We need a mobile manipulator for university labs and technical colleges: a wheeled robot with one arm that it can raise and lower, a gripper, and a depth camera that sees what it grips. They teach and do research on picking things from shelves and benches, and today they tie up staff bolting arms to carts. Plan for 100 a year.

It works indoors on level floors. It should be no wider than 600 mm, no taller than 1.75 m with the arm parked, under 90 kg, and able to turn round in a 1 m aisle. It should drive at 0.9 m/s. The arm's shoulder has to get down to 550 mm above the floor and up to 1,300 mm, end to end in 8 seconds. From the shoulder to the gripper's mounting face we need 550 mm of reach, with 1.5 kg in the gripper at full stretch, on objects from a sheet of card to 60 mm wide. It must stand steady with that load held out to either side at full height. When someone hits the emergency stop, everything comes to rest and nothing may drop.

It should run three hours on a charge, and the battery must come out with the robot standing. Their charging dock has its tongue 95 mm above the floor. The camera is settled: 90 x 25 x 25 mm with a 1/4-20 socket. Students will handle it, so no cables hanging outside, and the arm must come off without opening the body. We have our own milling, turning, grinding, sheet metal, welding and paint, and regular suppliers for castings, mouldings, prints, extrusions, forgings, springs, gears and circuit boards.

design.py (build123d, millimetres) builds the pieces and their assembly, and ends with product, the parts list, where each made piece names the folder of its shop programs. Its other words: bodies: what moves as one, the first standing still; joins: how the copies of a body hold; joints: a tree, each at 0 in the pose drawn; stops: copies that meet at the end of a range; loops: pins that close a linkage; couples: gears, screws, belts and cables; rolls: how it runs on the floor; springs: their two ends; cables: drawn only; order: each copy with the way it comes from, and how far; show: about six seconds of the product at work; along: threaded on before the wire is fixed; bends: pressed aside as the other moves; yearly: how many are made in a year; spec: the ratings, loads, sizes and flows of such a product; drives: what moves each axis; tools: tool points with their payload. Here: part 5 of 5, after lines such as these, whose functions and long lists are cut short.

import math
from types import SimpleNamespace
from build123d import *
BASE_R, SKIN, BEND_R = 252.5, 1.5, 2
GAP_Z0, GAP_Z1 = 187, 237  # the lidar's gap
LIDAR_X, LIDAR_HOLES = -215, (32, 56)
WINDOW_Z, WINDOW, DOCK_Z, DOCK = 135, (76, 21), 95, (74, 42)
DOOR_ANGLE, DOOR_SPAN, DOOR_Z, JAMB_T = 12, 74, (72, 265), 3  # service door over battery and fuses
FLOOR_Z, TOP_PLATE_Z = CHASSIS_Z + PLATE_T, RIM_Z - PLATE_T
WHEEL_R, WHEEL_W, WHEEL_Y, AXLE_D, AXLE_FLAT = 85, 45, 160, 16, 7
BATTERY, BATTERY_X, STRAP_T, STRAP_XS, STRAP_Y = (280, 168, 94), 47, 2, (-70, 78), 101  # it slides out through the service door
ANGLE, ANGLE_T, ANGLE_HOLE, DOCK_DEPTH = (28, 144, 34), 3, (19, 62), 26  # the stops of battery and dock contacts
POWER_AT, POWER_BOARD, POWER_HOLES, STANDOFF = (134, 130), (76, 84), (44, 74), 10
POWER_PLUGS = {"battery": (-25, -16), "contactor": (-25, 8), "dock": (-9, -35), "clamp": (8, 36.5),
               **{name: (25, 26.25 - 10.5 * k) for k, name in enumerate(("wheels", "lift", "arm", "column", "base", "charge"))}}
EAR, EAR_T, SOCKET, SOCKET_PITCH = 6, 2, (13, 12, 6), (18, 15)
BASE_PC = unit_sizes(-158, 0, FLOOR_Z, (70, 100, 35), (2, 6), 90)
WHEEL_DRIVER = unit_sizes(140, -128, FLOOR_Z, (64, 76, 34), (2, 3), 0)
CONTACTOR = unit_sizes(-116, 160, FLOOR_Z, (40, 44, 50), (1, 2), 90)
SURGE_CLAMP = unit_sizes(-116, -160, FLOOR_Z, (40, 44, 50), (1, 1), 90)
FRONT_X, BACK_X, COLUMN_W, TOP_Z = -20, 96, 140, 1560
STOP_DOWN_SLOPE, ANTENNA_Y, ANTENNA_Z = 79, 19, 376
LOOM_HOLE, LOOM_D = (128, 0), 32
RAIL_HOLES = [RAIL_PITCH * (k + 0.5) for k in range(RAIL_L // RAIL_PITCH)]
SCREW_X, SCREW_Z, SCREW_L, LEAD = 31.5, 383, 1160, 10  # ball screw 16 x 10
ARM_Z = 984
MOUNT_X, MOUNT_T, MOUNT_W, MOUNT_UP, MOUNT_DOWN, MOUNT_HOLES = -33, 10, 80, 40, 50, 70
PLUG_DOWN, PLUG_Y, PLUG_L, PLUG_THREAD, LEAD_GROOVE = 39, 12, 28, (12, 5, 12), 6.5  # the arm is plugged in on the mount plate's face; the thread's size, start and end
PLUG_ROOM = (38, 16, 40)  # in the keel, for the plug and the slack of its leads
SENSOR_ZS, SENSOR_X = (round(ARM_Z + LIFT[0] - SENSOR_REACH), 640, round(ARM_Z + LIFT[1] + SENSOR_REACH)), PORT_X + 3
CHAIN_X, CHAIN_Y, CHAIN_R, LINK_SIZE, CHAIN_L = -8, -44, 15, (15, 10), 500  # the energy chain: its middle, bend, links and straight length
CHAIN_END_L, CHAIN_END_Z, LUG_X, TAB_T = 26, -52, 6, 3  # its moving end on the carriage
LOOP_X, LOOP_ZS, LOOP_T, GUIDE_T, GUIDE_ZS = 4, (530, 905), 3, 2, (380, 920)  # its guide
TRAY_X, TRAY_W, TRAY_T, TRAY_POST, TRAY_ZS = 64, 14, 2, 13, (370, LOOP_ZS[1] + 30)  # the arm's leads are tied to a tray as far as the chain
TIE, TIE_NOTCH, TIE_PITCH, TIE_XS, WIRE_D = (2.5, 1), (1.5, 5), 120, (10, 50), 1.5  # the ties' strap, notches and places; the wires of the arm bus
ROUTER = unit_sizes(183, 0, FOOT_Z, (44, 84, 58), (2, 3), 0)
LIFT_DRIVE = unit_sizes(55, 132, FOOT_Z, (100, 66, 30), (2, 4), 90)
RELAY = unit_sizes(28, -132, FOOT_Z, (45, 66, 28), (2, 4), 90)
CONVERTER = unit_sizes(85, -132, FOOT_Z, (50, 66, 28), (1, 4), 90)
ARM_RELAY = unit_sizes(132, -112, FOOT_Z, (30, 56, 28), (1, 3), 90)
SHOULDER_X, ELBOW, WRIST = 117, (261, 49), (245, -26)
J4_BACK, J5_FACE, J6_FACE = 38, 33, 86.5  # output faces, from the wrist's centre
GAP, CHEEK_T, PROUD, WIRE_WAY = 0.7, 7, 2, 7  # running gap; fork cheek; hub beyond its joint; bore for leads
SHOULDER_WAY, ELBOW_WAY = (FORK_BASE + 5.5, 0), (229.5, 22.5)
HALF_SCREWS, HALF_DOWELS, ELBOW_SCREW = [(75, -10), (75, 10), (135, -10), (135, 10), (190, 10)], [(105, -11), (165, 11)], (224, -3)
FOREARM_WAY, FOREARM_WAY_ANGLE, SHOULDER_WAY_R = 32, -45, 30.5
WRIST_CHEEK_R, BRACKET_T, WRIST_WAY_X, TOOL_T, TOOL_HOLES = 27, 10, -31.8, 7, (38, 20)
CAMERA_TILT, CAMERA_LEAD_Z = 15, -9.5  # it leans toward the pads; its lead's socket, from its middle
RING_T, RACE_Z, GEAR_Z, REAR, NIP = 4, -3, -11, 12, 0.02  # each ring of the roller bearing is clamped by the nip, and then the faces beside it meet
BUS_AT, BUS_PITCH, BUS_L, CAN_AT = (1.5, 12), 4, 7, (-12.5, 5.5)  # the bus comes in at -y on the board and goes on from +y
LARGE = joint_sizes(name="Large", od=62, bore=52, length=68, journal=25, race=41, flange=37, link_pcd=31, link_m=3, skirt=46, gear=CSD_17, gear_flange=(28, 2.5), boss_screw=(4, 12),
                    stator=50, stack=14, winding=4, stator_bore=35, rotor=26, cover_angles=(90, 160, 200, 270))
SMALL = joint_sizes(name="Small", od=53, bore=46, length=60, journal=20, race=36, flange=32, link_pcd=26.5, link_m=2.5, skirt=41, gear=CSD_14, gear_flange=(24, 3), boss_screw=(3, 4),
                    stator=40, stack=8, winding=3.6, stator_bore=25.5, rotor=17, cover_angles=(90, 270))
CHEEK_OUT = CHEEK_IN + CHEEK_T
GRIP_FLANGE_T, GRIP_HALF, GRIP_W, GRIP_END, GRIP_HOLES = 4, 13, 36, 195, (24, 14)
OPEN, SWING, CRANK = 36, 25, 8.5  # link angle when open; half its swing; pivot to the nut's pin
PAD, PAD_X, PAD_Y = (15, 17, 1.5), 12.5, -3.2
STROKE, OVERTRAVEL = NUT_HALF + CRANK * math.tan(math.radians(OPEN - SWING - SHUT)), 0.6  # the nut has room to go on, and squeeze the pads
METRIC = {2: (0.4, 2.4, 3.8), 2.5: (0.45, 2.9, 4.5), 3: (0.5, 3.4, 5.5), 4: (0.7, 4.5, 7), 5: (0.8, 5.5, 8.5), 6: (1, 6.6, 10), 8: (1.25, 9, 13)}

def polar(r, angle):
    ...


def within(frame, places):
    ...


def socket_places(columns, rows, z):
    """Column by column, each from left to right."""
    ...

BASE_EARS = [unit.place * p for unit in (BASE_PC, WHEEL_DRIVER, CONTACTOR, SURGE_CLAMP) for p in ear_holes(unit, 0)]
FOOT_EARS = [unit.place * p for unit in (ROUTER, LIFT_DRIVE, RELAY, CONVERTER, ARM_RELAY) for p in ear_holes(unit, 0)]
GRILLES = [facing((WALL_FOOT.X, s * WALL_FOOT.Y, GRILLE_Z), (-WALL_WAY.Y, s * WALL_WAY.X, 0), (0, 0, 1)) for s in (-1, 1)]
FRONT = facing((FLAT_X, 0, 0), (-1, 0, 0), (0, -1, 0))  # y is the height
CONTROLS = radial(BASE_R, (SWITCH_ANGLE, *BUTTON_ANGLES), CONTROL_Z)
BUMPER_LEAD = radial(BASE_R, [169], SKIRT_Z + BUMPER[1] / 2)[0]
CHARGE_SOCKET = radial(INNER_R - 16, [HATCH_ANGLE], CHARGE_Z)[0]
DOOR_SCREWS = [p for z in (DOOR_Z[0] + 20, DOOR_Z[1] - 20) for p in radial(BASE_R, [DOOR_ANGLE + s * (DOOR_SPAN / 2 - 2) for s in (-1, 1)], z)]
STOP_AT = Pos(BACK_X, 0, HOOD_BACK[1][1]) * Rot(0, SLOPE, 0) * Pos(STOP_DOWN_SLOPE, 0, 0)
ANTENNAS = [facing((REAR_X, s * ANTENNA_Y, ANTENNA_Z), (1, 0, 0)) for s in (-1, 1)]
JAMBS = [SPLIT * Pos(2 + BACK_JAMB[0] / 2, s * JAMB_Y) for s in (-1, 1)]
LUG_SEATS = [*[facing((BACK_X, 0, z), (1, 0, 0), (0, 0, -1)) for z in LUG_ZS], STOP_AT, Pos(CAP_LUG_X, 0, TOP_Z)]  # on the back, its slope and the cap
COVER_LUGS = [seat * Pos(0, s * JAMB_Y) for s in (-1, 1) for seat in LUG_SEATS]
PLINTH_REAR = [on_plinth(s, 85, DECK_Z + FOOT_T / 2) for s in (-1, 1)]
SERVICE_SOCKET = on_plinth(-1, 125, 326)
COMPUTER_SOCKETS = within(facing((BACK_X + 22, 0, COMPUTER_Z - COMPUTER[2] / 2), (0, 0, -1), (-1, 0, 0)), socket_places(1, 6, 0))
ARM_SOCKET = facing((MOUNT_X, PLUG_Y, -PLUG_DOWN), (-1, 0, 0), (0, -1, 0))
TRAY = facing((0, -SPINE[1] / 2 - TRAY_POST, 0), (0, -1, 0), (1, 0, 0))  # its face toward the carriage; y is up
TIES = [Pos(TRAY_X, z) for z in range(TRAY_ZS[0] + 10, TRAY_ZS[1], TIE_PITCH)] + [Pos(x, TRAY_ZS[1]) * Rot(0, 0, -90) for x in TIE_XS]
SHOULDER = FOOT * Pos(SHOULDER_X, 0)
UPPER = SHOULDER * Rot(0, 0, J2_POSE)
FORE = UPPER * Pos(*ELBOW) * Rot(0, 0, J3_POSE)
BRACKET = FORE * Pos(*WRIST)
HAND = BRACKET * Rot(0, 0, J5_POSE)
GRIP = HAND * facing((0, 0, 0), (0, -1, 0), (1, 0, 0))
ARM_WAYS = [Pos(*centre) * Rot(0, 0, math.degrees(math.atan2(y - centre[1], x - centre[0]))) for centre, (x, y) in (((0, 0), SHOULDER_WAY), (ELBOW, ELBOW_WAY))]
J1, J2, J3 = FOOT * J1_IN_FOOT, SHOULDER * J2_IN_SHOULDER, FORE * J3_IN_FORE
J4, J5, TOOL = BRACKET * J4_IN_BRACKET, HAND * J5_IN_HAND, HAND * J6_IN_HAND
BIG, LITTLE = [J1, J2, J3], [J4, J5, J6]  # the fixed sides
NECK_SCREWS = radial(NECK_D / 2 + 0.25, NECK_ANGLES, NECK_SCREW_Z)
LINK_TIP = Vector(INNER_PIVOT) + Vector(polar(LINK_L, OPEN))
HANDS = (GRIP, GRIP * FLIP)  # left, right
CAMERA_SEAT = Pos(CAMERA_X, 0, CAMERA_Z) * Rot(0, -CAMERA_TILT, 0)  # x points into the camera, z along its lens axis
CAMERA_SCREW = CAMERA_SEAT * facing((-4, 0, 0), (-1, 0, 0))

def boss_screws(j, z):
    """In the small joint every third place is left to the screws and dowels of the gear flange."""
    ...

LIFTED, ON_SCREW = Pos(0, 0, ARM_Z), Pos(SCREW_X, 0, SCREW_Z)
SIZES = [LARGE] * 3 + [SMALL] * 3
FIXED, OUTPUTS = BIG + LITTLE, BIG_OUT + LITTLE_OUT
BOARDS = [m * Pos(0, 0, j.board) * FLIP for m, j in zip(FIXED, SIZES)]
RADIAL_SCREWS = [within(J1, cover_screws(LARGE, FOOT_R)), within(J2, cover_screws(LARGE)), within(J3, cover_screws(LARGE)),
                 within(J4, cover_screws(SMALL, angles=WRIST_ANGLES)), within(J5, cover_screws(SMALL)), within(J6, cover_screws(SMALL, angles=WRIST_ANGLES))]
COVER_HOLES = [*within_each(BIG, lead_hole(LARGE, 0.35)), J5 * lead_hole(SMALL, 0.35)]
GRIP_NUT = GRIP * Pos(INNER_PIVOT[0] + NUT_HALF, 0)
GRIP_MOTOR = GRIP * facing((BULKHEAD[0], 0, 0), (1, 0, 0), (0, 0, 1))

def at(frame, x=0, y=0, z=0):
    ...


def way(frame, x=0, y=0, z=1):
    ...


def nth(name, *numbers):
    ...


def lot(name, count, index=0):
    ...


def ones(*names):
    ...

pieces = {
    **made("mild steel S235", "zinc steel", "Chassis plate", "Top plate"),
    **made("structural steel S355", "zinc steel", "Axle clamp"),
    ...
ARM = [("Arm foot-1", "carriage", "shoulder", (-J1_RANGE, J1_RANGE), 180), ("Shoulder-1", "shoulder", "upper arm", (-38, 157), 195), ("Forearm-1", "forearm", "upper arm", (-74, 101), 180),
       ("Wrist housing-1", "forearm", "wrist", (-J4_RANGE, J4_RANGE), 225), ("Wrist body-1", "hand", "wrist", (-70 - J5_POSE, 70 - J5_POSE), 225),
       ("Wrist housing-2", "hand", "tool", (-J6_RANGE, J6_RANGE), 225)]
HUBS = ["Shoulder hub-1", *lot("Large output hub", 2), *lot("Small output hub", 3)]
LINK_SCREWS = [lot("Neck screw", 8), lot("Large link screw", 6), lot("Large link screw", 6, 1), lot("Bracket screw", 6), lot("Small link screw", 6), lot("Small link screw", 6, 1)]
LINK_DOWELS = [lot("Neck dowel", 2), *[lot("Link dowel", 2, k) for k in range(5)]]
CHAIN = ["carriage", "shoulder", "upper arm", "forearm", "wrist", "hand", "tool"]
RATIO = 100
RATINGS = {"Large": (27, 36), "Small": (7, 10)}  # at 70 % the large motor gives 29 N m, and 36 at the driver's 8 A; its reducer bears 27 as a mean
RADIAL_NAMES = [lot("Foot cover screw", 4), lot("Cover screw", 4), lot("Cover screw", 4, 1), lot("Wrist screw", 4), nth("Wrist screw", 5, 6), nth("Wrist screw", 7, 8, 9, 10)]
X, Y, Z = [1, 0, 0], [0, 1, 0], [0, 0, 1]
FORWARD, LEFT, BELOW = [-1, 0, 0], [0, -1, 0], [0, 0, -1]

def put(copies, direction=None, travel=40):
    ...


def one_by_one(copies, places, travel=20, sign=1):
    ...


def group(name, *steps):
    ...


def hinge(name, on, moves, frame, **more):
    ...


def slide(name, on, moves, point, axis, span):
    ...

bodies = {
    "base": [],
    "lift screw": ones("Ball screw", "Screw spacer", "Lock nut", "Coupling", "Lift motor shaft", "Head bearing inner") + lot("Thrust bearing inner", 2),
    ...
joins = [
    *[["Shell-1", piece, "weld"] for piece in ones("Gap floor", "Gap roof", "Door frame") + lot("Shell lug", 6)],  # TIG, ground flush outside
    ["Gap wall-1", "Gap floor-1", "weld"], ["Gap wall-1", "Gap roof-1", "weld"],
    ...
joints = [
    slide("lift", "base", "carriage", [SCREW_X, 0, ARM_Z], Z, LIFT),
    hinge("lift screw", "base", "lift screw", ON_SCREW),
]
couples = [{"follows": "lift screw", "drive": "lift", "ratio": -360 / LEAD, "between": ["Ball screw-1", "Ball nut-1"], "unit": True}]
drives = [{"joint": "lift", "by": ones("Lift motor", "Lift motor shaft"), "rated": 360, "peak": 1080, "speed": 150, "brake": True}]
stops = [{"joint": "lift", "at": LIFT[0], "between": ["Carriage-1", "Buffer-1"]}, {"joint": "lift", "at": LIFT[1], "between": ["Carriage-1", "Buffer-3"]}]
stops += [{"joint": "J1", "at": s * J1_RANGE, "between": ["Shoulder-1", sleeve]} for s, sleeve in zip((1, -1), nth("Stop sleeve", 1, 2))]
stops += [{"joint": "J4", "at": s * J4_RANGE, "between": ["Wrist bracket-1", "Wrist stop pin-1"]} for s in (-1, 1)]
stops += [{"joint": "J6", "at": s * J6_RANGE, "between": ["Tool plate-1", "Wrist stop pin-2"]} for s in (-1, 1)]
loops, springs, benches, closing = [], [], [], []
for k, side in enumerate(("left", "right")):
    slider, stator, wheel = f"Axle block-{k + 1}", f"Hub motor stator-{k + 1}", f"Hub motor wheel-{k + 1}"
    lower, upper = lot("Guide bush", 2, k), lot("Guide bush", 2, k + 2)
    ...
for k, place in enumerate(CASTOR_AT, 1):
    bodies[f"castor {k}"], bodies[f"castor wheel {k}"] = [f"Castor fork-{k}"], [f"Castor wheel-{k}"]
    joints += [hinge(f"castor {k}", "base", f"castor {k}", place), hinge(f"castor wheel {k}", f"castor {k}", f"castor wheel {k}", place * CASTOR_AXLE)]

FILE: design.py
for k, ((housing, holder, driven, span, speed), j, frame) in enumerate(zip(ARM, SIZES, FIXED)):
    name, front, rear = f"J{k + 1}", way(frame), way(frame, z=-1)
    own = lambda piece, count=1: lot(f"{j.name} {piece}", count, k % 3)
    stator, rotor, shaft, cam, cup, pipe, lining, plate = (own(p)[0] for p in ("stator", "rotor", "rotor shaft", "wave generator", "flexspline", "wire tube", "tube liner", "end plate"))
    inner, outer = ([f"{which} bearing {ring}-{k + 1}" for which in ("Front", "Rotor")] for ring in ("inner", "outer"))
    hub, (rotor_magnet, output_magnet, board, film, washer) = HUBS[k], (f"{p}-{k + 1}" for p in ("Rotor magnet", "Output magnet", "Driver board", "Board insulator", "Wave washer"))
    ring_screws, cup_screws = own("gear screw", j.gear.screws), own("boss screw", len(boss_screws(j, 0)))
    flange_screws, flange_dowels = (own("hub screw", 3), own("hub dowel", 2)) if j is SMALL else ([], [])
    bodies[holder] += [stator, plate, board, film, washer, *outer, *own("winding", 2), *own("circular spline"), *own("gear spacer"), *own("bearing ring"), *own("roller bearing outer"),
                       *own("outer shim"), *ring_screws, *lot("Board screw", 3, k), *RADIAL_NAMES[k]]
    bodies[driven] += [cup, hub, pipe, lining, output_magnet, *own("gear flange"), *own("roller bearing inner"), *own("inner shim"),
                       *cup_screws, *flange_screws, *flange_dowels, *LINK_SCREWS[k], *LINK_DOWELS[k]]
    bodies[f"{name} rotor"] = [shaft, rotor, cam, rotor_magnet, *inner]
    # No bond shuts the joint: the tube is driven out backward, the hub lifts out with its flexspline, and pullers draw the wave generator and the end plate with the rotor.
    joins += [[stator, housing, "glue"], [rotor, shaft, "glue"], [output_magnet, pipe, "glue"], [lining, pipe, "glue"], [plate, housing, "press"],
              *[[piece, shaft, "press"] for piece in (cam, rotor_magnet, *inner)], *[[piece, hub, "press"] for piece in (pipe, *flange_dowels, *LINK_DOWELS[k])]]
    joints += [hinge(name, CHAIN[k], CHAIN[k + 1], frame * Pos(0, 0, (RACE_Z + GEAR_Z) / 2), range=list(span)), hinge(f"{name} rotor", holder, f"{name} rotor", frame * Pos(0, 0, j.stack_top))]
    couples += [{"follows": f"{name} rotor", "drive": name, "ratio": -RATIO if holder == CHAIN[k] else RATIO, "between": [cam, cup], "unit": True}]
    drives += [{"joint": name, "by": [stator, rotor], "rated": RATINGS[j.name][0], "peak": RATINGS[j.name][1], "speed": speed}]
    closing.append([put(f"@{name} cover", rear), *one_by_one(RADIAL_NAMES[k], RADIAL_SCREWS[k])])
    benches += [
        group(f"{name} rotor set", put(shaft), put(rotor, rear), put([inner[0], outer[0]], front), put([inner[1], outer[1]], rear), put(plate, rear), put(rotor_magnet, rear)),
        group(f"{name} hub set", put(hub), put(LINK_DOWELS[k], front), put(own("inner shim"), rear), put(own("roller bearing inner") + own("roller bearing outer") + flange_dowels, rear),
              put(own("gear spacer") + own("gear flange"), rear), *[put(flange_screws, front)] * (j is SMALL), put(cup, rear), put(cup_screws, rear)),
        group(f"{name} tube set", put(pipe), put(output_magnet, rear), put(lining, front, 70)),
        group(name, put(housing), put([stator, *own("winding", 2)], rear, 50), put(washer, rear, 50), put(f"@{name} rotor set", rear, 60),
              put([cam, *own("circular spline")], front), put(f"@{name} hub set", front), put(own("outer shim"), front), put(own("bearing ring"), front), put(ring_screws, front),
              put(f"@{name} tube set", rear, 75), put(film, rear), put(board, rear), put(lot("Board screw", 3, k), rear), *closing[k] * (k == 0)),
    ]

joints += [slide("grip", "tool", "grip nut", at(GRIP_NUT), way(GRIP, -1, 0, 0), (0, round(STROKE, 2))), hinge("grip spindle", "tool", "grip spindle", GRIP_MOTOR)]
couples += [{"follows": "grip spindle", "drive": "grip", "ratio": round(360 / METRIC[4][0], 2), "between": ones("Gripper spindle", "Gripper nut")}]
drives += [{"joint": "grip", "by": ones("Gripper motor", "Gripper spindle"), "rated": 400, "peak": 500, "speed": 6}]
stops += [{"joint": "grip", "at": 0, "between": ones("Gripper nut", "Gripper half")}, {"joint": "grip", "at": round(STROKE, 2), "between": lot("Finger pad", 2)}]

OUTWARD, TOOL_UP = way(TOOL), way(GRIP)
order = [  # each lead is threaded by its single plugs, and plugged in before its joint's cover goes on; the steps name only the pieces
    # The idler bearings of J2 and J3 are pressed on by their inner rings while the covers are bare, over an anvil inside the skirt.
    *[group(f"J{k} cover", put(f"Large cover-{k}"), *[put([f"Idler bearing inner-{k - 1}", f"Idler bearing outer-{k - 1}"], Y)] * (k > 1),
            put(f"Heat pad-{k}", way(BIG[k - 1])), put(f"Cover liner-{k}", way(COVER_HOLES[k - 1]), 10)) for k in (1, 2, 3)],
    group("J5 cover", put("Small cover-1"), put("Small cover liner-1", way(COVER_HOLES[3]), 10)),
    *benches,
    group("shell", put("Gap floor-1"), put("Gap wall-1", Z), put("Gap roof-1", Z), put("Shell-1", BELOW, 260), put(lot("Shell lug", 6), BELOW, 60), put("Door frame-1", way(Rot(0, 0, DOOR_ANGLE), -1, 0, 0)),
          {"put": ["Upper panel-1"], "path": [[30, 0, 0], [0, 0, 70]]}, {"put": ["Lower panel-1"], "path": [[30, 0, 0], [0, 0, -160]]},
          put("Lidar-1", FORWARD, 80), put(lot("Lidar screw", 4), BELOW), put("Sensor window-1", FORWARD),
          put(ones("Dock sensor", "Dock contacts"), X), *one_by_one(lot("Loudspeaker", 2), GRILLES, 8, -1),
          *one_by_one(["Main switch-1", *lot("Push button", 3)], CONTROLS, 45), *one_by_one(lot("Switch nut", 4), CONTROLS, 40, -1),
          put("Hatch frame-1", way(CHARGE_SOCKET, z=-1)), put(["Socket-1", *lot("Hatch magnet", 2)], way(CHARGE_SOCKET)), put("Socket nut-1", way(CHARGE_SOCKET, z=-1)),
          put("Hatch-1", way(CHARGE_SOCKET)), put("Bumper-1", FORWARD)),
    group("screw set", put("Bearing block-1"), put(lot("Block dowel", 2), BELOW), *[put([f"Thrust bearing inner-{k}", f"Thrust bearing outer-{k}"], Z) for k in (1, 2)],
          put("Bearing cap-1", Z), put(lot("Cap screw", 4) + lot("Buffer", 2), Z), put(ones("Ball screw", "Ball nut"), Z, 70),
          put("Screw spacer-1", BELOW, 70), put("Lock nut-1", BELOW, 70), put("Coupling-1", BELOW, 50)),
    group("spine", put("Spine-1"), put(lot("Rail", 2), FORWARD), put(lot("Rail screw", 2 * len(RAIL_HOLES)), FORWARD), put(lot("Runner", 4), Z, 660),
          put(["Gusset-2", *lot("Lift sensor", 3)], Y), put(lot("Gusset screw", 3, 1) + lot("Sensor screw", 6), Y), put("Gusset-1", LEFT), put(lot("Gusset screw", 3), LEFT),
          put("Main computer-1", X, 120), put(lot("Computer screw", 4), X)),
    group("lift", put("Foot plate-1"), put("@screw set", Z), put("@spine", X, 200), put(lot("Foot plate screw", 10) + lot("Spine screw", 2), BELOW),
          put("Carriage-1", Z, 660), put(lot("Runner screw", 16), FORWARD), put(lot("Nut screw", 6), BELOW), put("Chain moving end-1", LEFT), put(lot("Chain screw", 2), LEFT),
          put(lot("Loop bracket", 2), LEFT), put(lot("Loop bracket screw", 4), LEFT), put("Chain guide-1", LEFT), put("Chain fixed end-1", FORWARD),
          put(lot("Chain guide screw", 2) + nth("Chain screw", 3, 4), FORWARD), put(lot("Tray post", 3), LEFT), put("Lead tray-1", LEFT), put(lot("Tray screw", 3), LEFT),
          {"put": lot("Cable tie", len(TIES)), "in_place": "tied"}, put("Head plate-1", Z), put(lot("Head screw", 2), Z),
          put(lot("Buffer post", 2), BELOW, 20), put(lot("Buffer", 2, 1), BELOW, 20), put("Loom grommet-1", Z, 20),
          put(ones("Head bearing inner", "Head bearing outer"), Z), put(ones("Lift motor", "Lift motor shaft"), BELOW), put(lot("Motor screw", 4), BELOW, 130),
          put("Router-1", X, 80), put("Lift drive-1", Y, 120), put(ones("Safety relay", "Converter", "Arm relay"), Z, 60), put(["Slot filler-1", *lot("Cover bar", 2)], FORWARD),
          put(lot("Filler screw", 2), BELOW), put(lot("Bar screw", 4) + lot("Foot unit screw", len(FOOT_EARS)), Z),
          put("Blade-1", FORWARD), put("Blade liner-1", FORWARD), put("Mount plate-1", FORWARD), put(lot("Blade screw", 2) + lot("Mount dowel", 2), FORWARD, 50),
          put("Arm socket-1", FORWARD), put(lot("Arm socket screw", 2), FORWARD)),
    group("column back", put("Column back-1"), put("Column cap-1", Z), put(ones("Stop button", "Stop button head"), way(STOP_AT), 55), put("Switch nut-5", way(STOP_AT, z=-1), 50)),
    *[group(f"{side} cover", put(f"{side.title()} column cover-1"), put([f"Door jamb-{k + 1}", *lot("Cover lug", len(LUG_SEATS), k)], inward), put(f"Slot lip-{k + 1}", inward))
      for k, (side, inward) in enumerate((("left", Y), ("right", LEFT)))],
    group("column door", put("Column door-1"), put(lot("Antenna", 2), X), put(lot("Antenna nut", 2), FORWARD, 15)),
    group("left plinth", put("Left plinth wall-1"), put("Plinth top-1", Z), put("Socket-2", way(SERVICE_SOCKET)), put("Socket nut-2", way(SERVICE_SOCKET, z=-1), 20)),
    group("right plinth", put("Right plinth wall-1"), put("Plinth top-2", Z)),
    group("driven half", put("Left upper arm-1"), put(lot("Upper arm liner", 2), LEFT), put(lot("Arm dowel", 2), Y)),
    group("finger drive", put("Gripper nut-1"), put(lot("Nut pin", 2), TOOL_UP), put(ones("Gripper motor", "Gripper spindle"), way(TOOL, z=-1)),
          *[put(f"@{side} linkage", way(hand, *polar(1, SWING + 90), 0), 20) for side, hand in zip(("left", "right"), HANDS)]),
    group("gripper", put("Gripper half-2"), put("@finger drive", TOOL_UP), put("Gripper half-1", TOOL_UP), put(lot("Gripper screw", 2), TOOL_UP),
          put(lot("Gripper screw", 2, 1), way(GRIP, z=-1)), put("Gripper flange-1", way(TOOL, z=-1)), put(["Gripper socket-1", *lot("Gripper flange screw", 4)], way(TOOL, z=-1))),
    put("Chassis plate-1"),
    put(ones("Base computer", "Wheel driver", "Contactor", "Surge clamp") + lot("Stop angle", 2) + lot("Standoff", 4) + lot("Deck post", 4), Z, 60),
    put(lot("Base unit screw", len(BASE_EARS)) + lot("Angle screw", 4), Z), put(lot("Post screw", 4), BELOW),
    *[put([f"Castor plate-{k}", f"Castor fork-{k}", f"Castor wheel-{k}"], BELOW) for k in range(1, 5)], put(lot("Castor screw", 16), BELOW),
    put("Power board-1", Z, 60), put("@strap 1", Z), put("@strap 2", Z), put(lot("Strap screw", 4) + lot("Power board screw", 4), Z),
    put(lot("Guide post", 4), Z), put(lot("Guide screw", 4), BELOW), put("@left slider", Z, 110), put("@right slider", Z, 110),
    put(lot("Spring washer", 4), Z), put(lot("Wheel spring", 4), Z), put(lot("Spring seat", 4), Z, 60), put(lot("Seat screw", 4), Z, 70),
    *[put([f"Hub motor stator-{k}", f"Hub motor wheel-{k}"], BELOW, 140) for k in (1, 2)], put(lot("Axle clamp", 2), BELOW), put(lot("Axle screw", 8), BELOW),
    put("@shell", Z, 270), put(lot("Lug screw", 6), BELOW),
    put("Top plate-1", Z), put(lot("Top plate screw", 4) + lot("Foot dowel", 2), Z), put("Deck-1", Z),
    put("@lift", Z, 140), put(lot("Foot bolt", 8), Z),
    put("@column back", X, 240), put(lot("Back screw", 4), X), put("@left cover", LEFT, 220), put("@right cover", Y, 220), put("@left plinth", LEFT, 150), put("@right plinth", Y, 150),
    put(lot("Front screw", 10), FORWARD), put("@column door", X), put(nth("Back screw", 5, 6), X), *one_by_one(nth("Back screw", 7, 8), PLINTH_REAR),
    *one_by_one(lot("Jamb screw", len(JAMBS + COVER_LUGS)), JAMBS + COVER_LUGS),
    # The plug on the leads of J1 goes on while the foot is held 60 off the plate; so the arm is changed with the column shut.
    put("Arm plug-1", FORWARD), put("@J1", FORWARD, 60), put(lot("Arm foot screw", 4) + lot("Stop pin", 2), FORWARD), put(lot("Stop sleeve", 2), FORWARD), put("Earth screw-1", LEFT),
    put("@J2", FORWARD), put("Shoulder liner-1", Y), *one_by_one(LINK_SCREWS[0], within(J1, NECK_SCREWS), 12),
    put("@driven half", LEFT, 80), put(LINK_SCREWS[1], LEFT), *closing[1],
    put("@J3", Y), put("Forearm liner-1", Y), put(LINK_SCREWS[2], LEFT), *closing[2],
    put("Right upper arm-1", Y, 80), put(lot("Upper arm screw", len(HALF_SCREWS)), Y), put("Elbow screw-1", LEFT, 50),
    put("Wrist flange-1", way(J4)), put(["Wrist flange liner-1", *lot("Wrist flange screw", 4)], way(J4)),
    put("@J4", way(J4)), *one_by_one(RADIAL_NAMES[3], RADIAL_SCREWS[3]), put("Wrist lug-1", way(J4, 1, 0, 0)), put("Wrist stop pin-1", way(J4)),
    put("Wrist bracket-1", way(J4)), put(LINK_SCREWS[3], way(J4)), put("Wrist liner-1", LEFT),
    put("@J5", Y, 70), put(LINK_SCREWS[4], LEFT), *closing[4],
    put("@J6", OUTWARD), *one_by_one(RADIAL_NAMES[5], RADIAL_SCREWS[5]), put("Wrist stop pin-2", OUTWARD), put("Wrist tab-1", TOOL_UP),
    put("Tool plate-1", OUTWARD), put(LINK_SCREWS[5] + ["Tool dowel-1"], OUTWARD),
    put(ones("Camera", "Camera front"), TOOL_UP), put("Camera screw-1", way(TOOL * CAMERA_SCREW), 15),
    put("@gripper", OUTWARD), put(lot("Tool screw", 4), OUTWARD, 15),
    put(ones("Shoulder cap", "Left elbow cap", "Wrist cap"), LEFT), put(["Shoulder cap-2", "Right elbow cap-1"], Y),
    # The battery slides in last, through the service door, with the robot standing; so it is changed.
    put("Battery-1", X, 360), put("Stop angle-3", X, 80), put(nth("Angle screw", 5, 6), Z, 15),
    put("Service door-1", way(Rot(0, 0, DOOR_ANGLE), 1, 0, 0)), *one_by_one(lot("Service door screw", 4), DOOR_SCREWS),
]

# Rails
#   Battery, 25.6 V 60 A, fused in the pack -> power board. Dock contacts, behind an ideal diode, and charging socket feed it through a 10 A fuse.
#   The main switch wakes the pack. Switched off, or down to its last tenth, the pack tells the base computer over its data lead, and stays on until the arm
#   is parked: hanging straight down, with the shoulder 1100 or more above the floor, where it has nowhere to sink to.
#   Logic, 25.6 V, from the power board: base computer and lidar (5 A fuse), converter and, looped from its input, safety relay (7.5 A).
#   Drives, 25.6 V, from the power board through the contactor, which precharges them: wheel driver (30 A fuse, XT60), lift drive (20 A, XT60), arm relay and arm bus (15 A, XT30).
#   The surge clamp (7.5 A fuse, XT30) lies on the drives' side of the contactor, and keeps that rail under 31 V when they brake.
#   12 V 8 A, from the converter: main computer and router. The main computer feeds the camera, 0.3 A, over its coaxial lead.
# Loads
#   Hub motors, their encoders and spring brakes: wheel driver, 2 x 15 A, one cable through each axle. It keeps to 0.8 m/s2 while the lift is up.
#   Lift motor, brake and encoder: lift drive, 12 A, with its brake output. The three lift sensors go to its inputs.
#   J1 to J6: each motor and its two encoders are on the joint's own driver board, 8 A peak. All six at rated torque and speed take 20 A; the controller keeps their sum to 12 A.
#   The arm bus is two 0.82 mm2 ETFE wires with 2 mm plugs for 20 A, and a CAN pair. It runs up the lead tray, through energy chain and blade to the arm socket, then board to board
#   through the hollow axes, where it has 55 mm or more to twist in, to the gripper's socket. The camera's lead, with MMCX plugs, runs beside it.
#   CAN: main computer to lift drive and arm bus, ended with 120 ohm in lift drive and gripper; base computer to wheel driver.
#   Stop button: safety relay, two channels. At once it gives wheel driver and lift drive their quick stop, and the arm's joints theirs through the main computer, within their 8 A.
#   1.5 s later, with all at rest, it drops arm relay and contactor; the spring brakes of wheels and lift hold without power.
#   The arm's joints have no holding brakes, as in other arms of this class. Each driver board shorts its own motor when its bus falls under 5.5 V, be it by the stop,
#   a blown fuse or an open lead; the stretched, loaded arm then sinks at about 13 degrees a second. A joint that loses its supply at speed lives on its motor's voltage,
#   and slows within its current limit before the short comes in.
#   Bumper: the wheel driver's own input, which stops the base and lets it back off only.
#   Lidar, dock sensor, push buttons and loudspeakers: base computer. Antennas and service socket: router.
def lead(d, *corners, finish="black rubber"):
    """A cable along straight legs with round bends. A corner is (body, point), or a point of the base; a fourth number widens its bend."""
    marks = [c if isinstance(c[0], str) else ("base", c) for c in corners]
    points = [Vector(*p[:3]) for _, p in marks]
    legs = [(b - a).normalized() for a, b in zip(points, points[1:])]
    through = []
    for (body, p), point, before, after in zip(marks, points, legs[:1] + legs, legs + legs[-1:]):
        back = (p[3] if len(p) > 3 else BEND * d) * math.tan(math.radians(before.get_angle(after)) / 2)
        for spot, heading in ((point - before * back, before), (point + after * back, after))[:1 + (back > 0.01)]:
            through.append([body, [round(v, 2) for v in spot], [round(v, 4) for v in heading]])
    return {"d": d, "finish": finish, "through": through}


def on(body, frame, *points):
    return [(body, at(frame, *p)) for p in points]


def into(unit, number, z):
    """From the height z down into a unit's socket."""
    x, y, floor = at(unit.place * socket_places(*unit.sockets, unit.size[2] - SOCKET[2])[number])
    return [(x, y, z), (x, y, floor)]


def out_of(unit, number, z):
    return into(unit, number, z)[::-1]


def from_computer(number, z):
    x, y, floor = at(COMPUTER_SOCKETS[number], z=-SOCKET[2])
    return [(x, y, floor), (x, y, z)]


def from_board(name, z):
    x, y, _ = Vector(POWER_AT) + Vector(POWER_PLUGS[name])
    return [(x, y, FLOOR_Z + STANDOFF + 1.6), (x, y, z)]


def loom(dx, dy, z0, z1):
    return [(LOOM_HOLE[0] + dx, LOOM_HOLE[1] + dy, z) for z in (z0, z1)]


def behind(place, *depths):
    return [at(place, z=-depth) for depth in depths]


def chain_run(x):
    """Down from the energy chain's fixed end, round its bend, and up to the carriage."""
    low = (LOOP_ZS[1] + ARM_Z + CHAIN_END_Z - CHAIN_END_L - CHAIN_L) / 2 - CHAIN_R
    return [(x, CHAIN_Y - CHAIN_R, low, CHAIN_R - 0.1), ("carriage", (x, CHAIN_Y + CHAIN_R, low, CHAIN_R - 0.1))]


def column_way(s):
    """Up the lead tray, through chain and blade to the arm's socket, s beside the way's middle."""
    x, y, high = CHAIN_X - s, at(TRAY, z=TRAY_T + WIRE_D / 2)[1], TRAY_ZS[1] + s
    groove, side = MOUNT_X + LEAD_GROOVE - WIRE_D, CHAIN_Y + CHAIN_R
    return [(116 + s, y, 350), (TRAY_X + s, y, 350), (TRAY_X + s, y, high), (LOOP_X - 2, y, high), (x, CHAIN_Y - CHAIN_R, high), *chain_run(x),
            *on("carriage", LIFTED, (x, side, s), (7, side, s), (7, 0, s), (groove, 0, s), (groove, PLUG_Y + s, s), (groove, PLUG_Y + s, -PLUG_DOWN), (MOUNT_X, PLUG_Y + s, -PLUG_DOWN))]

def arm_ways(s):
    """The way through each link, from one joint's board to the next, s beside its middle."""
    cheek, wrist_cheek = CHEEK_OUT - 0.6, J5_FACE + GAP + CHEEK_T - 1
    return [
        on("carriage", LIFTED * ARM_SOCKET, (0, s, PLUG_L), (0, s, PLUG_ROOM[2] - 2), (PLUG_Y, s, PLUG_ROOM[2] - 2))
        + on("carriage", J1, (PLUG_DOWN, s, BIG_ROOM + 1), (17, s, BIG_ROOM + 1), (0, s, BIG_ROOM)),
        on("carriage", J1, (-s, 0, BIG_ROOM)) + on("shoulder", SHOULDER, (-SHOULDER_WAY_R - 1, -s, 0))
        + on("shoulder", J2, (SHOULDER_WAY_R + 1, s, BIG_ROOM + 1), (17, s, BIG_ROOM + 1), (0, s, BIG_ROOM)),
        on("shoulder", J2, (0, -s, BIG_ROOM)) + on("upper arm", UPPER, (0, s, cheek), (SHOULDER_WAY[0] + 0.5, s, cheek), (SHOULDER_WAY[0] + 0.5, s, 4), (204, s, 4))
        + on("upper arm", UPPER * ARM_WAYS[1], (41.5, -s, 4), (41.5, -s, cheek), (0, -s, cheek)) + on("forearm", J3, (0, s, BIG_ROOM)),
        on("forearm", J3, (0, -s, BIG_ROOM), (17, s, BIG_ROOM + 1), (FOREARM_WAY + 1, s, BIG_ROOM + 1), (FOREARM_WAY + 1, s, -LARGE.length / 2 - s))
        + on("forearm", FORE, (60, WRIST[1], -s)) + on("forearm", J4, (0, s, SMALL_ROOM)),
        on("forearm", J4, (-s, 0, SMALL_ROOM)) + on("wrist", BRACKET, (WRIST_WAY_X, s, 0), (WRIST_WAY_X, s, wrist_cheek), (0, s, wrist_cheek)) + on("hand", J5, (0, s, SMALL_ROOM)),
        on("hand", J5, (0, -s, SMALL_ROOM), (15, s, SMALL_ROOM + 1), (27.5, s, SMALL_ROOM + 1.6)) + on("hand", HAND, (J6_FACE + SMALL_ROOM, s, -12), (J6_FACE + SMALL_ROOM, s, 0)),
        on("hand", TOOL, (s / 2, 0, SMALL_ROOM)) + on("tool", TOOL, (0, s, GAP + TOOL_T + 2)),
    ]


def bus_plug(k, wire, side):
    """Over the board of joint k to a wire's socket; side is -1 where the bus comes in, 1 where it goes on."""
    if wire < 2:
        y = BUS_AT[1] + BUS_PITCH * (wire - 0.5)
        corners = [(-10.5, 0.5), (-9, y), (BUS_AT[0] - BUS_L / 2, y)]
    else:
        corners = [(-3, CAN_AT[1] + 7.5), (CAN_AT[0], CAN_AT[1] + 7.5), (CAN_AT[0], CAN_AT[1] + 2)]
    return on(ARM[k][1], BOARDS[k], *[(x, side * y, OVER_BOARD) for x, y in corners])


BEND, OVER_BOARD = 3.1, 3.7  # bend radius in diameters; the bus's height over a board's underside
BIG_ROOM, SMALL_ROOM = LARGE.board - OVER_BOARD, SMALL.board - OVER_BOARD
RED, BLUE = "red rubber", "blue rubber"
BUS_WIRES = [(-1.5 * WIRE_D, RED), (-0.5 * WIRE_D, "black rubber"), (0.5 * WIRE_D, BLUE)]  # plus, minus and the CAN pair, side by side
PACK_X, PACK_Z, AISLE = BATTERY_X + BATTERY[0] / 2 + 10, FLOOR_Z + 78, BATTERY[1] / 2 + 24  # the battery's sockets; the way beside it
coax = arm_ways(1.5 * WIRE_D)
cables = [
    # Supply
    lead(7, (PACK_X, 8, PACK_Z), (PACK_X + 30, 8, PACK_Z), (PACK_X + 5, 114, PACK_Z), *from_board("battery", PACK_Z)[::-1], finish=RED),
    lead(6, *from_board("contactor", 135), (92, AISLE, 170), (-110, AISLE, 170), *into(CONTACTOR, 0, 170), finish=RED),
    lead(4, *from_board("clamp", 200), (100, 60, 200), (100, -AISLE, 200), (-60, -AISLE, 170), (-110, -AISLE, 170), *into(SURGE_CLAMP, 0, 170), finish=RED),
    lead(6, *from_board("wheels", 195), *into(WHEEL_DRIVER, 5, 195), finish=RED),
    lead(5, *from_board("lift", 215), *loom(7, 7, 215, 346), (135, 100, 346), *into(LIFT_DRIVE, 4, 354), finish=RED),
    lead(4, *from_board("column", 225), *loom(7, -7, 225, 348), (135, -75, 348), *into(CONVERTER, 3, 348), finish=RED),
    lead(4, *from_board("arm", 205), *loom(-2, -10, 205, 344), (126, -70, 344), *into(ARM_RELAY, 2, 348), finish=RED),
    lead(3, *from_board("base", 140), (90, AISLE, 140), (-110, AISLE, 140), *into(BASE_PC, 11, 140), finish=RED),
    lead(4, *from_board("charge", 190), (176, -120, 190), *behind(CHARGE_SOCKET, 40, 16), finish=RED),
    lead(4, *behind(FRONT * Pos(0, DOCK_Z), DOCK_DEPTH, 43), (-206, 70, 125), (-110, AISLE, 125), (90, AISLE, 125), *from_board("dock", 125)[::-1], finish=RED),
    lead(3, *out_of(CONVERTER, 0, 348), *into(RELAY, 4, 348), finish=RED),
    lead(3, *out_of(CONVERTER, 1, 352), (116, -100, 352), *from_computer(5, 352)[::-1], finish=RED),
    lead(2, *out_of(CONVERTER, 2, 346), (148, -85, 346), (148, -28, 346), (152, -24, 385), *into(ROUTER, 0, 385), finish=RED),
    lead(3, *behind(CONTROLS[0], 36, 62), (PACK_X + 18, -70, 200), (PACK_X + 18, -10, PACK_Z), (PACK_X, -10, PACK_Z)),
    lead(2, (PACK_X, 16, PACK_Z + 7), (PACK_X + 12, 16, PACK_Z + 7), (PACK_X + 2, AISLE - 8, 184), (-110, AISLE - 8, 184), *into(BASE_PC, 10, 150), finish=BLUE),
    # Drives
    *[lead(5, (f"{side} slider", (0, s * (WHEEL_Y - 41), WHEEL_R)), (f"{side} slider", (0, s * 97, WHEEL_R)), (0, s * 97, 190), (105, s * 97, 190), *into(WHEEL_DRIVER, 1 + s, 190))
      for side, s in (("left", -1), ("right", 1))],
    lead(6, (SCREW_X + 30, 6, 200), *loom(-7, 6, 200, 345), (121, 100, 345), *into(LIFT_DRIVE, 5, 356)),
    *[lead(2, (84, 58, z), (84, 65.5, z), (84 + 2.5 * k, 65, 350), *into(LIFT_DRIVE, k, 350)) for k, z in enumerate(SENSOR_ZS)],
    lead(3, *out_of(BASE_PC, 6, 135), (-110, -AISLE, 135), (95, -AISLE, 135), *into(WHEEL_DRIVER, 1, 135), finish=BLUE),
    lead(2, *from_computer(0, 352), (116, 110, 352), *into(LIFT_DRIVE, 6, 352), finish=BLUE),
    # Stop circuit
    lead(3, at(STOP_AT, 0, -10.5, -40), at(STOP_AT, 20, -45, -40), (165, -64, 490), (165, -64, 350), *into(RELAY, 7, 350)),
    lead(3, *out_of(RELAY, 6, 347), (122, -80, 347), *loom(-6, -8, 347, 235), (100, AISLE, 176), (-100, AISLE, 176), *into(CONTACTOR, 1, 176)),
    lead(2, *out_of(RELAY, 5, 344), *into(ARM_RELAY, 0, 344)),
    lead(2, *out_of(RELAY, 3, 354), (116, -90, 354), *loom(-11, 0, 354, 200), *into(WHEEL_DRIVER, 4, 186)),
    lead(2, *out_of(RELAY, 2, 356), (112, -100, 356), (112, 100, 356), *into(LIFT_DRIVE, 7, 356)),
    lead(2, *out_of(RELAY, 1, 350), (120, -95, 350), *from_computer(4, 350)[::-1]),
    lead(3, *behind(BUMPER_LEAD, 0, 26), (-222, 43, 62), (-228, 43, 75), (-228, 48, 150), (-120, -AISLE, 150), (95, -AISLE, 150), *into(WHEEL_DRIVER, 3, 150)),
    # Sensors and controls
    lead(4, (LIDAR_X, 0, GAP_Z0), (LIDAR_X, 0, 150), *into(BASE_PC, 2, 150)),
    lead(3, *behind(FRONT * Pos(0, WINDOW_Z), 18, 30), *into(BASE_PC, 3, WINDOW_Z)),
    *[lead(2, *behind(grille, 7, 22), (0, s * AISLE, 200), (-90, s * AISLE, 165), *into(BASE_PC, 2 + 2 * s, 160)) for grille, s in zip(GRILLES, (-1, 1))],
    *[lead(2, *behind(button, 30, 45), (115, -112, 215 + 2 * k), (-100, -112, 156 + 2 * k), *into(BASE_PC, number, 156 + 2 * k)) for k, (button, number) in enumerate(zip(CONTROLS[1:], (1, 7, 8)))],
    lead(4, *out_of(BASE_PC, 9, 145), (-110, -AISLE, 145), (60, -AISLE, 195), *loom(3, -3, 225, 335), (149, -3, 355), (149, -3, 390), *into(ROUTER, 1, 390), finish=BLUE),
    lead(4, *from_computer(1, 350), (149, 22, 350), (149, 22, 390), *into(ROUTER, 2, 390), finish=BLUE),
    lead(3, *behind(SERVICE_SOCKET, 16, 28), (153, -80, 348), (153, -32, 348), (153, -32, 395), *into(ROUTER, 4, 395), finish=BLUE),
    *[lead(2, *behind(antenna, 9, 14), *into(ROUTER, number, ANTENNA_Z)) for number, antenna in zip((3, 5), ANTENNAS)],
    *[lead(4, (x, CHAIN_Y - CHAIN_R, LOOP_ZS[1] - CHAIN_END_L / 2), *chain_run(x), *on("carriage", LIFTED, (x, CHAIN_Y + CHAIN_R, CHAIN_END_Z - CHAIN_END_L / 2)), finish="black plastic")
      for x in (CHAIN_X - 5.5, CHAIN_X + 5.5)],
    # Camera
    lead(1.4, *from_computer(2, 350), *column_way(1.5 * WIRE_D), finish=BLUE),
    lead(1.4, *coax[0], *coax[1][1:-1], *coax[2], *coax[3][1:], *coax[4][1:], *coax[5][1:-1], *on("hand", TOOL, (0, -1.5 * WIRE_D, SMALL_ROOM)),
         *on("tool", TOOL, (0, 0, 4.8), (16.5, 0, 4.8), (25, 0, 3), (50, 0, 3)),
         *on("tool", TOOL * CAMERA_SEAT, (-6, 0, CAMERA_LEAD_Z), (4, 0, CAMERA_LEAD_Z)), finish=BLUE),
    lead(3, *on("tool", TOOL, (0, 0, GAP + TOOL_T + GRIP_FLANGE_T)), *on("tool", GRIP_MOTOR, (0, 0, -58))),
]
for wire, (s, finish) in enumerate(BUS_WIRES):  # the arm bus: up the column, then from board to board
    source = [*out_of(ARM_RELAY, 1, 350)] if wire < 2 else from_computer(3, 350)
    cables += [lead(WIRE_D, *source, *column_way(s), finish=finish)]
    cables += [lead(WIRE_D, *(bus_plug(k - 1, wire, 1)[::-1] if k else []), *link, *(bus_plug(k, wire, -1) if k < len(ARM) else []), finish=finish) for k, link in enumerate(arm_ways(s))]

product = {
    "name": "Single-arm lifting mobile manipulator",
    "yearly": 100,
    "pieces": pieces,
    "bodies": bodies,
    "joins": joins,
    "joints": joints,
    "stops": stops,
    "loops": loops,
    "couples": couples,
    "springs": springs,
    "bends": [[lip, piece] for lip in lot("Slot lip", 2) for piece in ["Blade-1", "Blade liner-1", *lot("Blade screw", 2)]],  # the blade, with what lies in it
    "drives": drives,
    "tools": [{"on": "Gripper half-1", "at": at(GRIP, LINK_TIP.X + PAD_X), "payload_kg": 1.5}],
    "rolls": {"along": FORWARD, "wheels": [[f"{side} wheel", f"Hub motor wheel-{k}"] for k, side in enumerate(("left", "right"), 1)]
              + [[f"castor wheel {k}", f"Castor wheel-{k}"] for k in range(1, 5)]},
    "cables": cables,
    "order": order,
    "show": [
        {"move": {"roll": 300, "lift": 300}, "seconds": 1.5},
        {"move": {"J2": 30, "J3": -40, "J5": -32, "J6": 90}, "seconds": 1.2},
        {"move": {"grip": 6}, "seconds": 0.6},
        {"move": {"lift": -300, "J1": 60, "J2": 5, "J3": 15, "J4": 50, "J5": 20, "J6": 0, "roll": 0}, "seconds": 2},
        {"move": {"grip": 0}, "seconds": 0.5},
        {"move": {"lift": 0, "J1": 0, "J2": 0, "J3": 0, "J4": 0, "J5": 0}, "seconds": 1.2},
    ],
    "spec": {"grams": 80000, "volts": 25.6, "run_hours": 3, "size": [None, 2 * BASE_R, TOP_Z]},
}
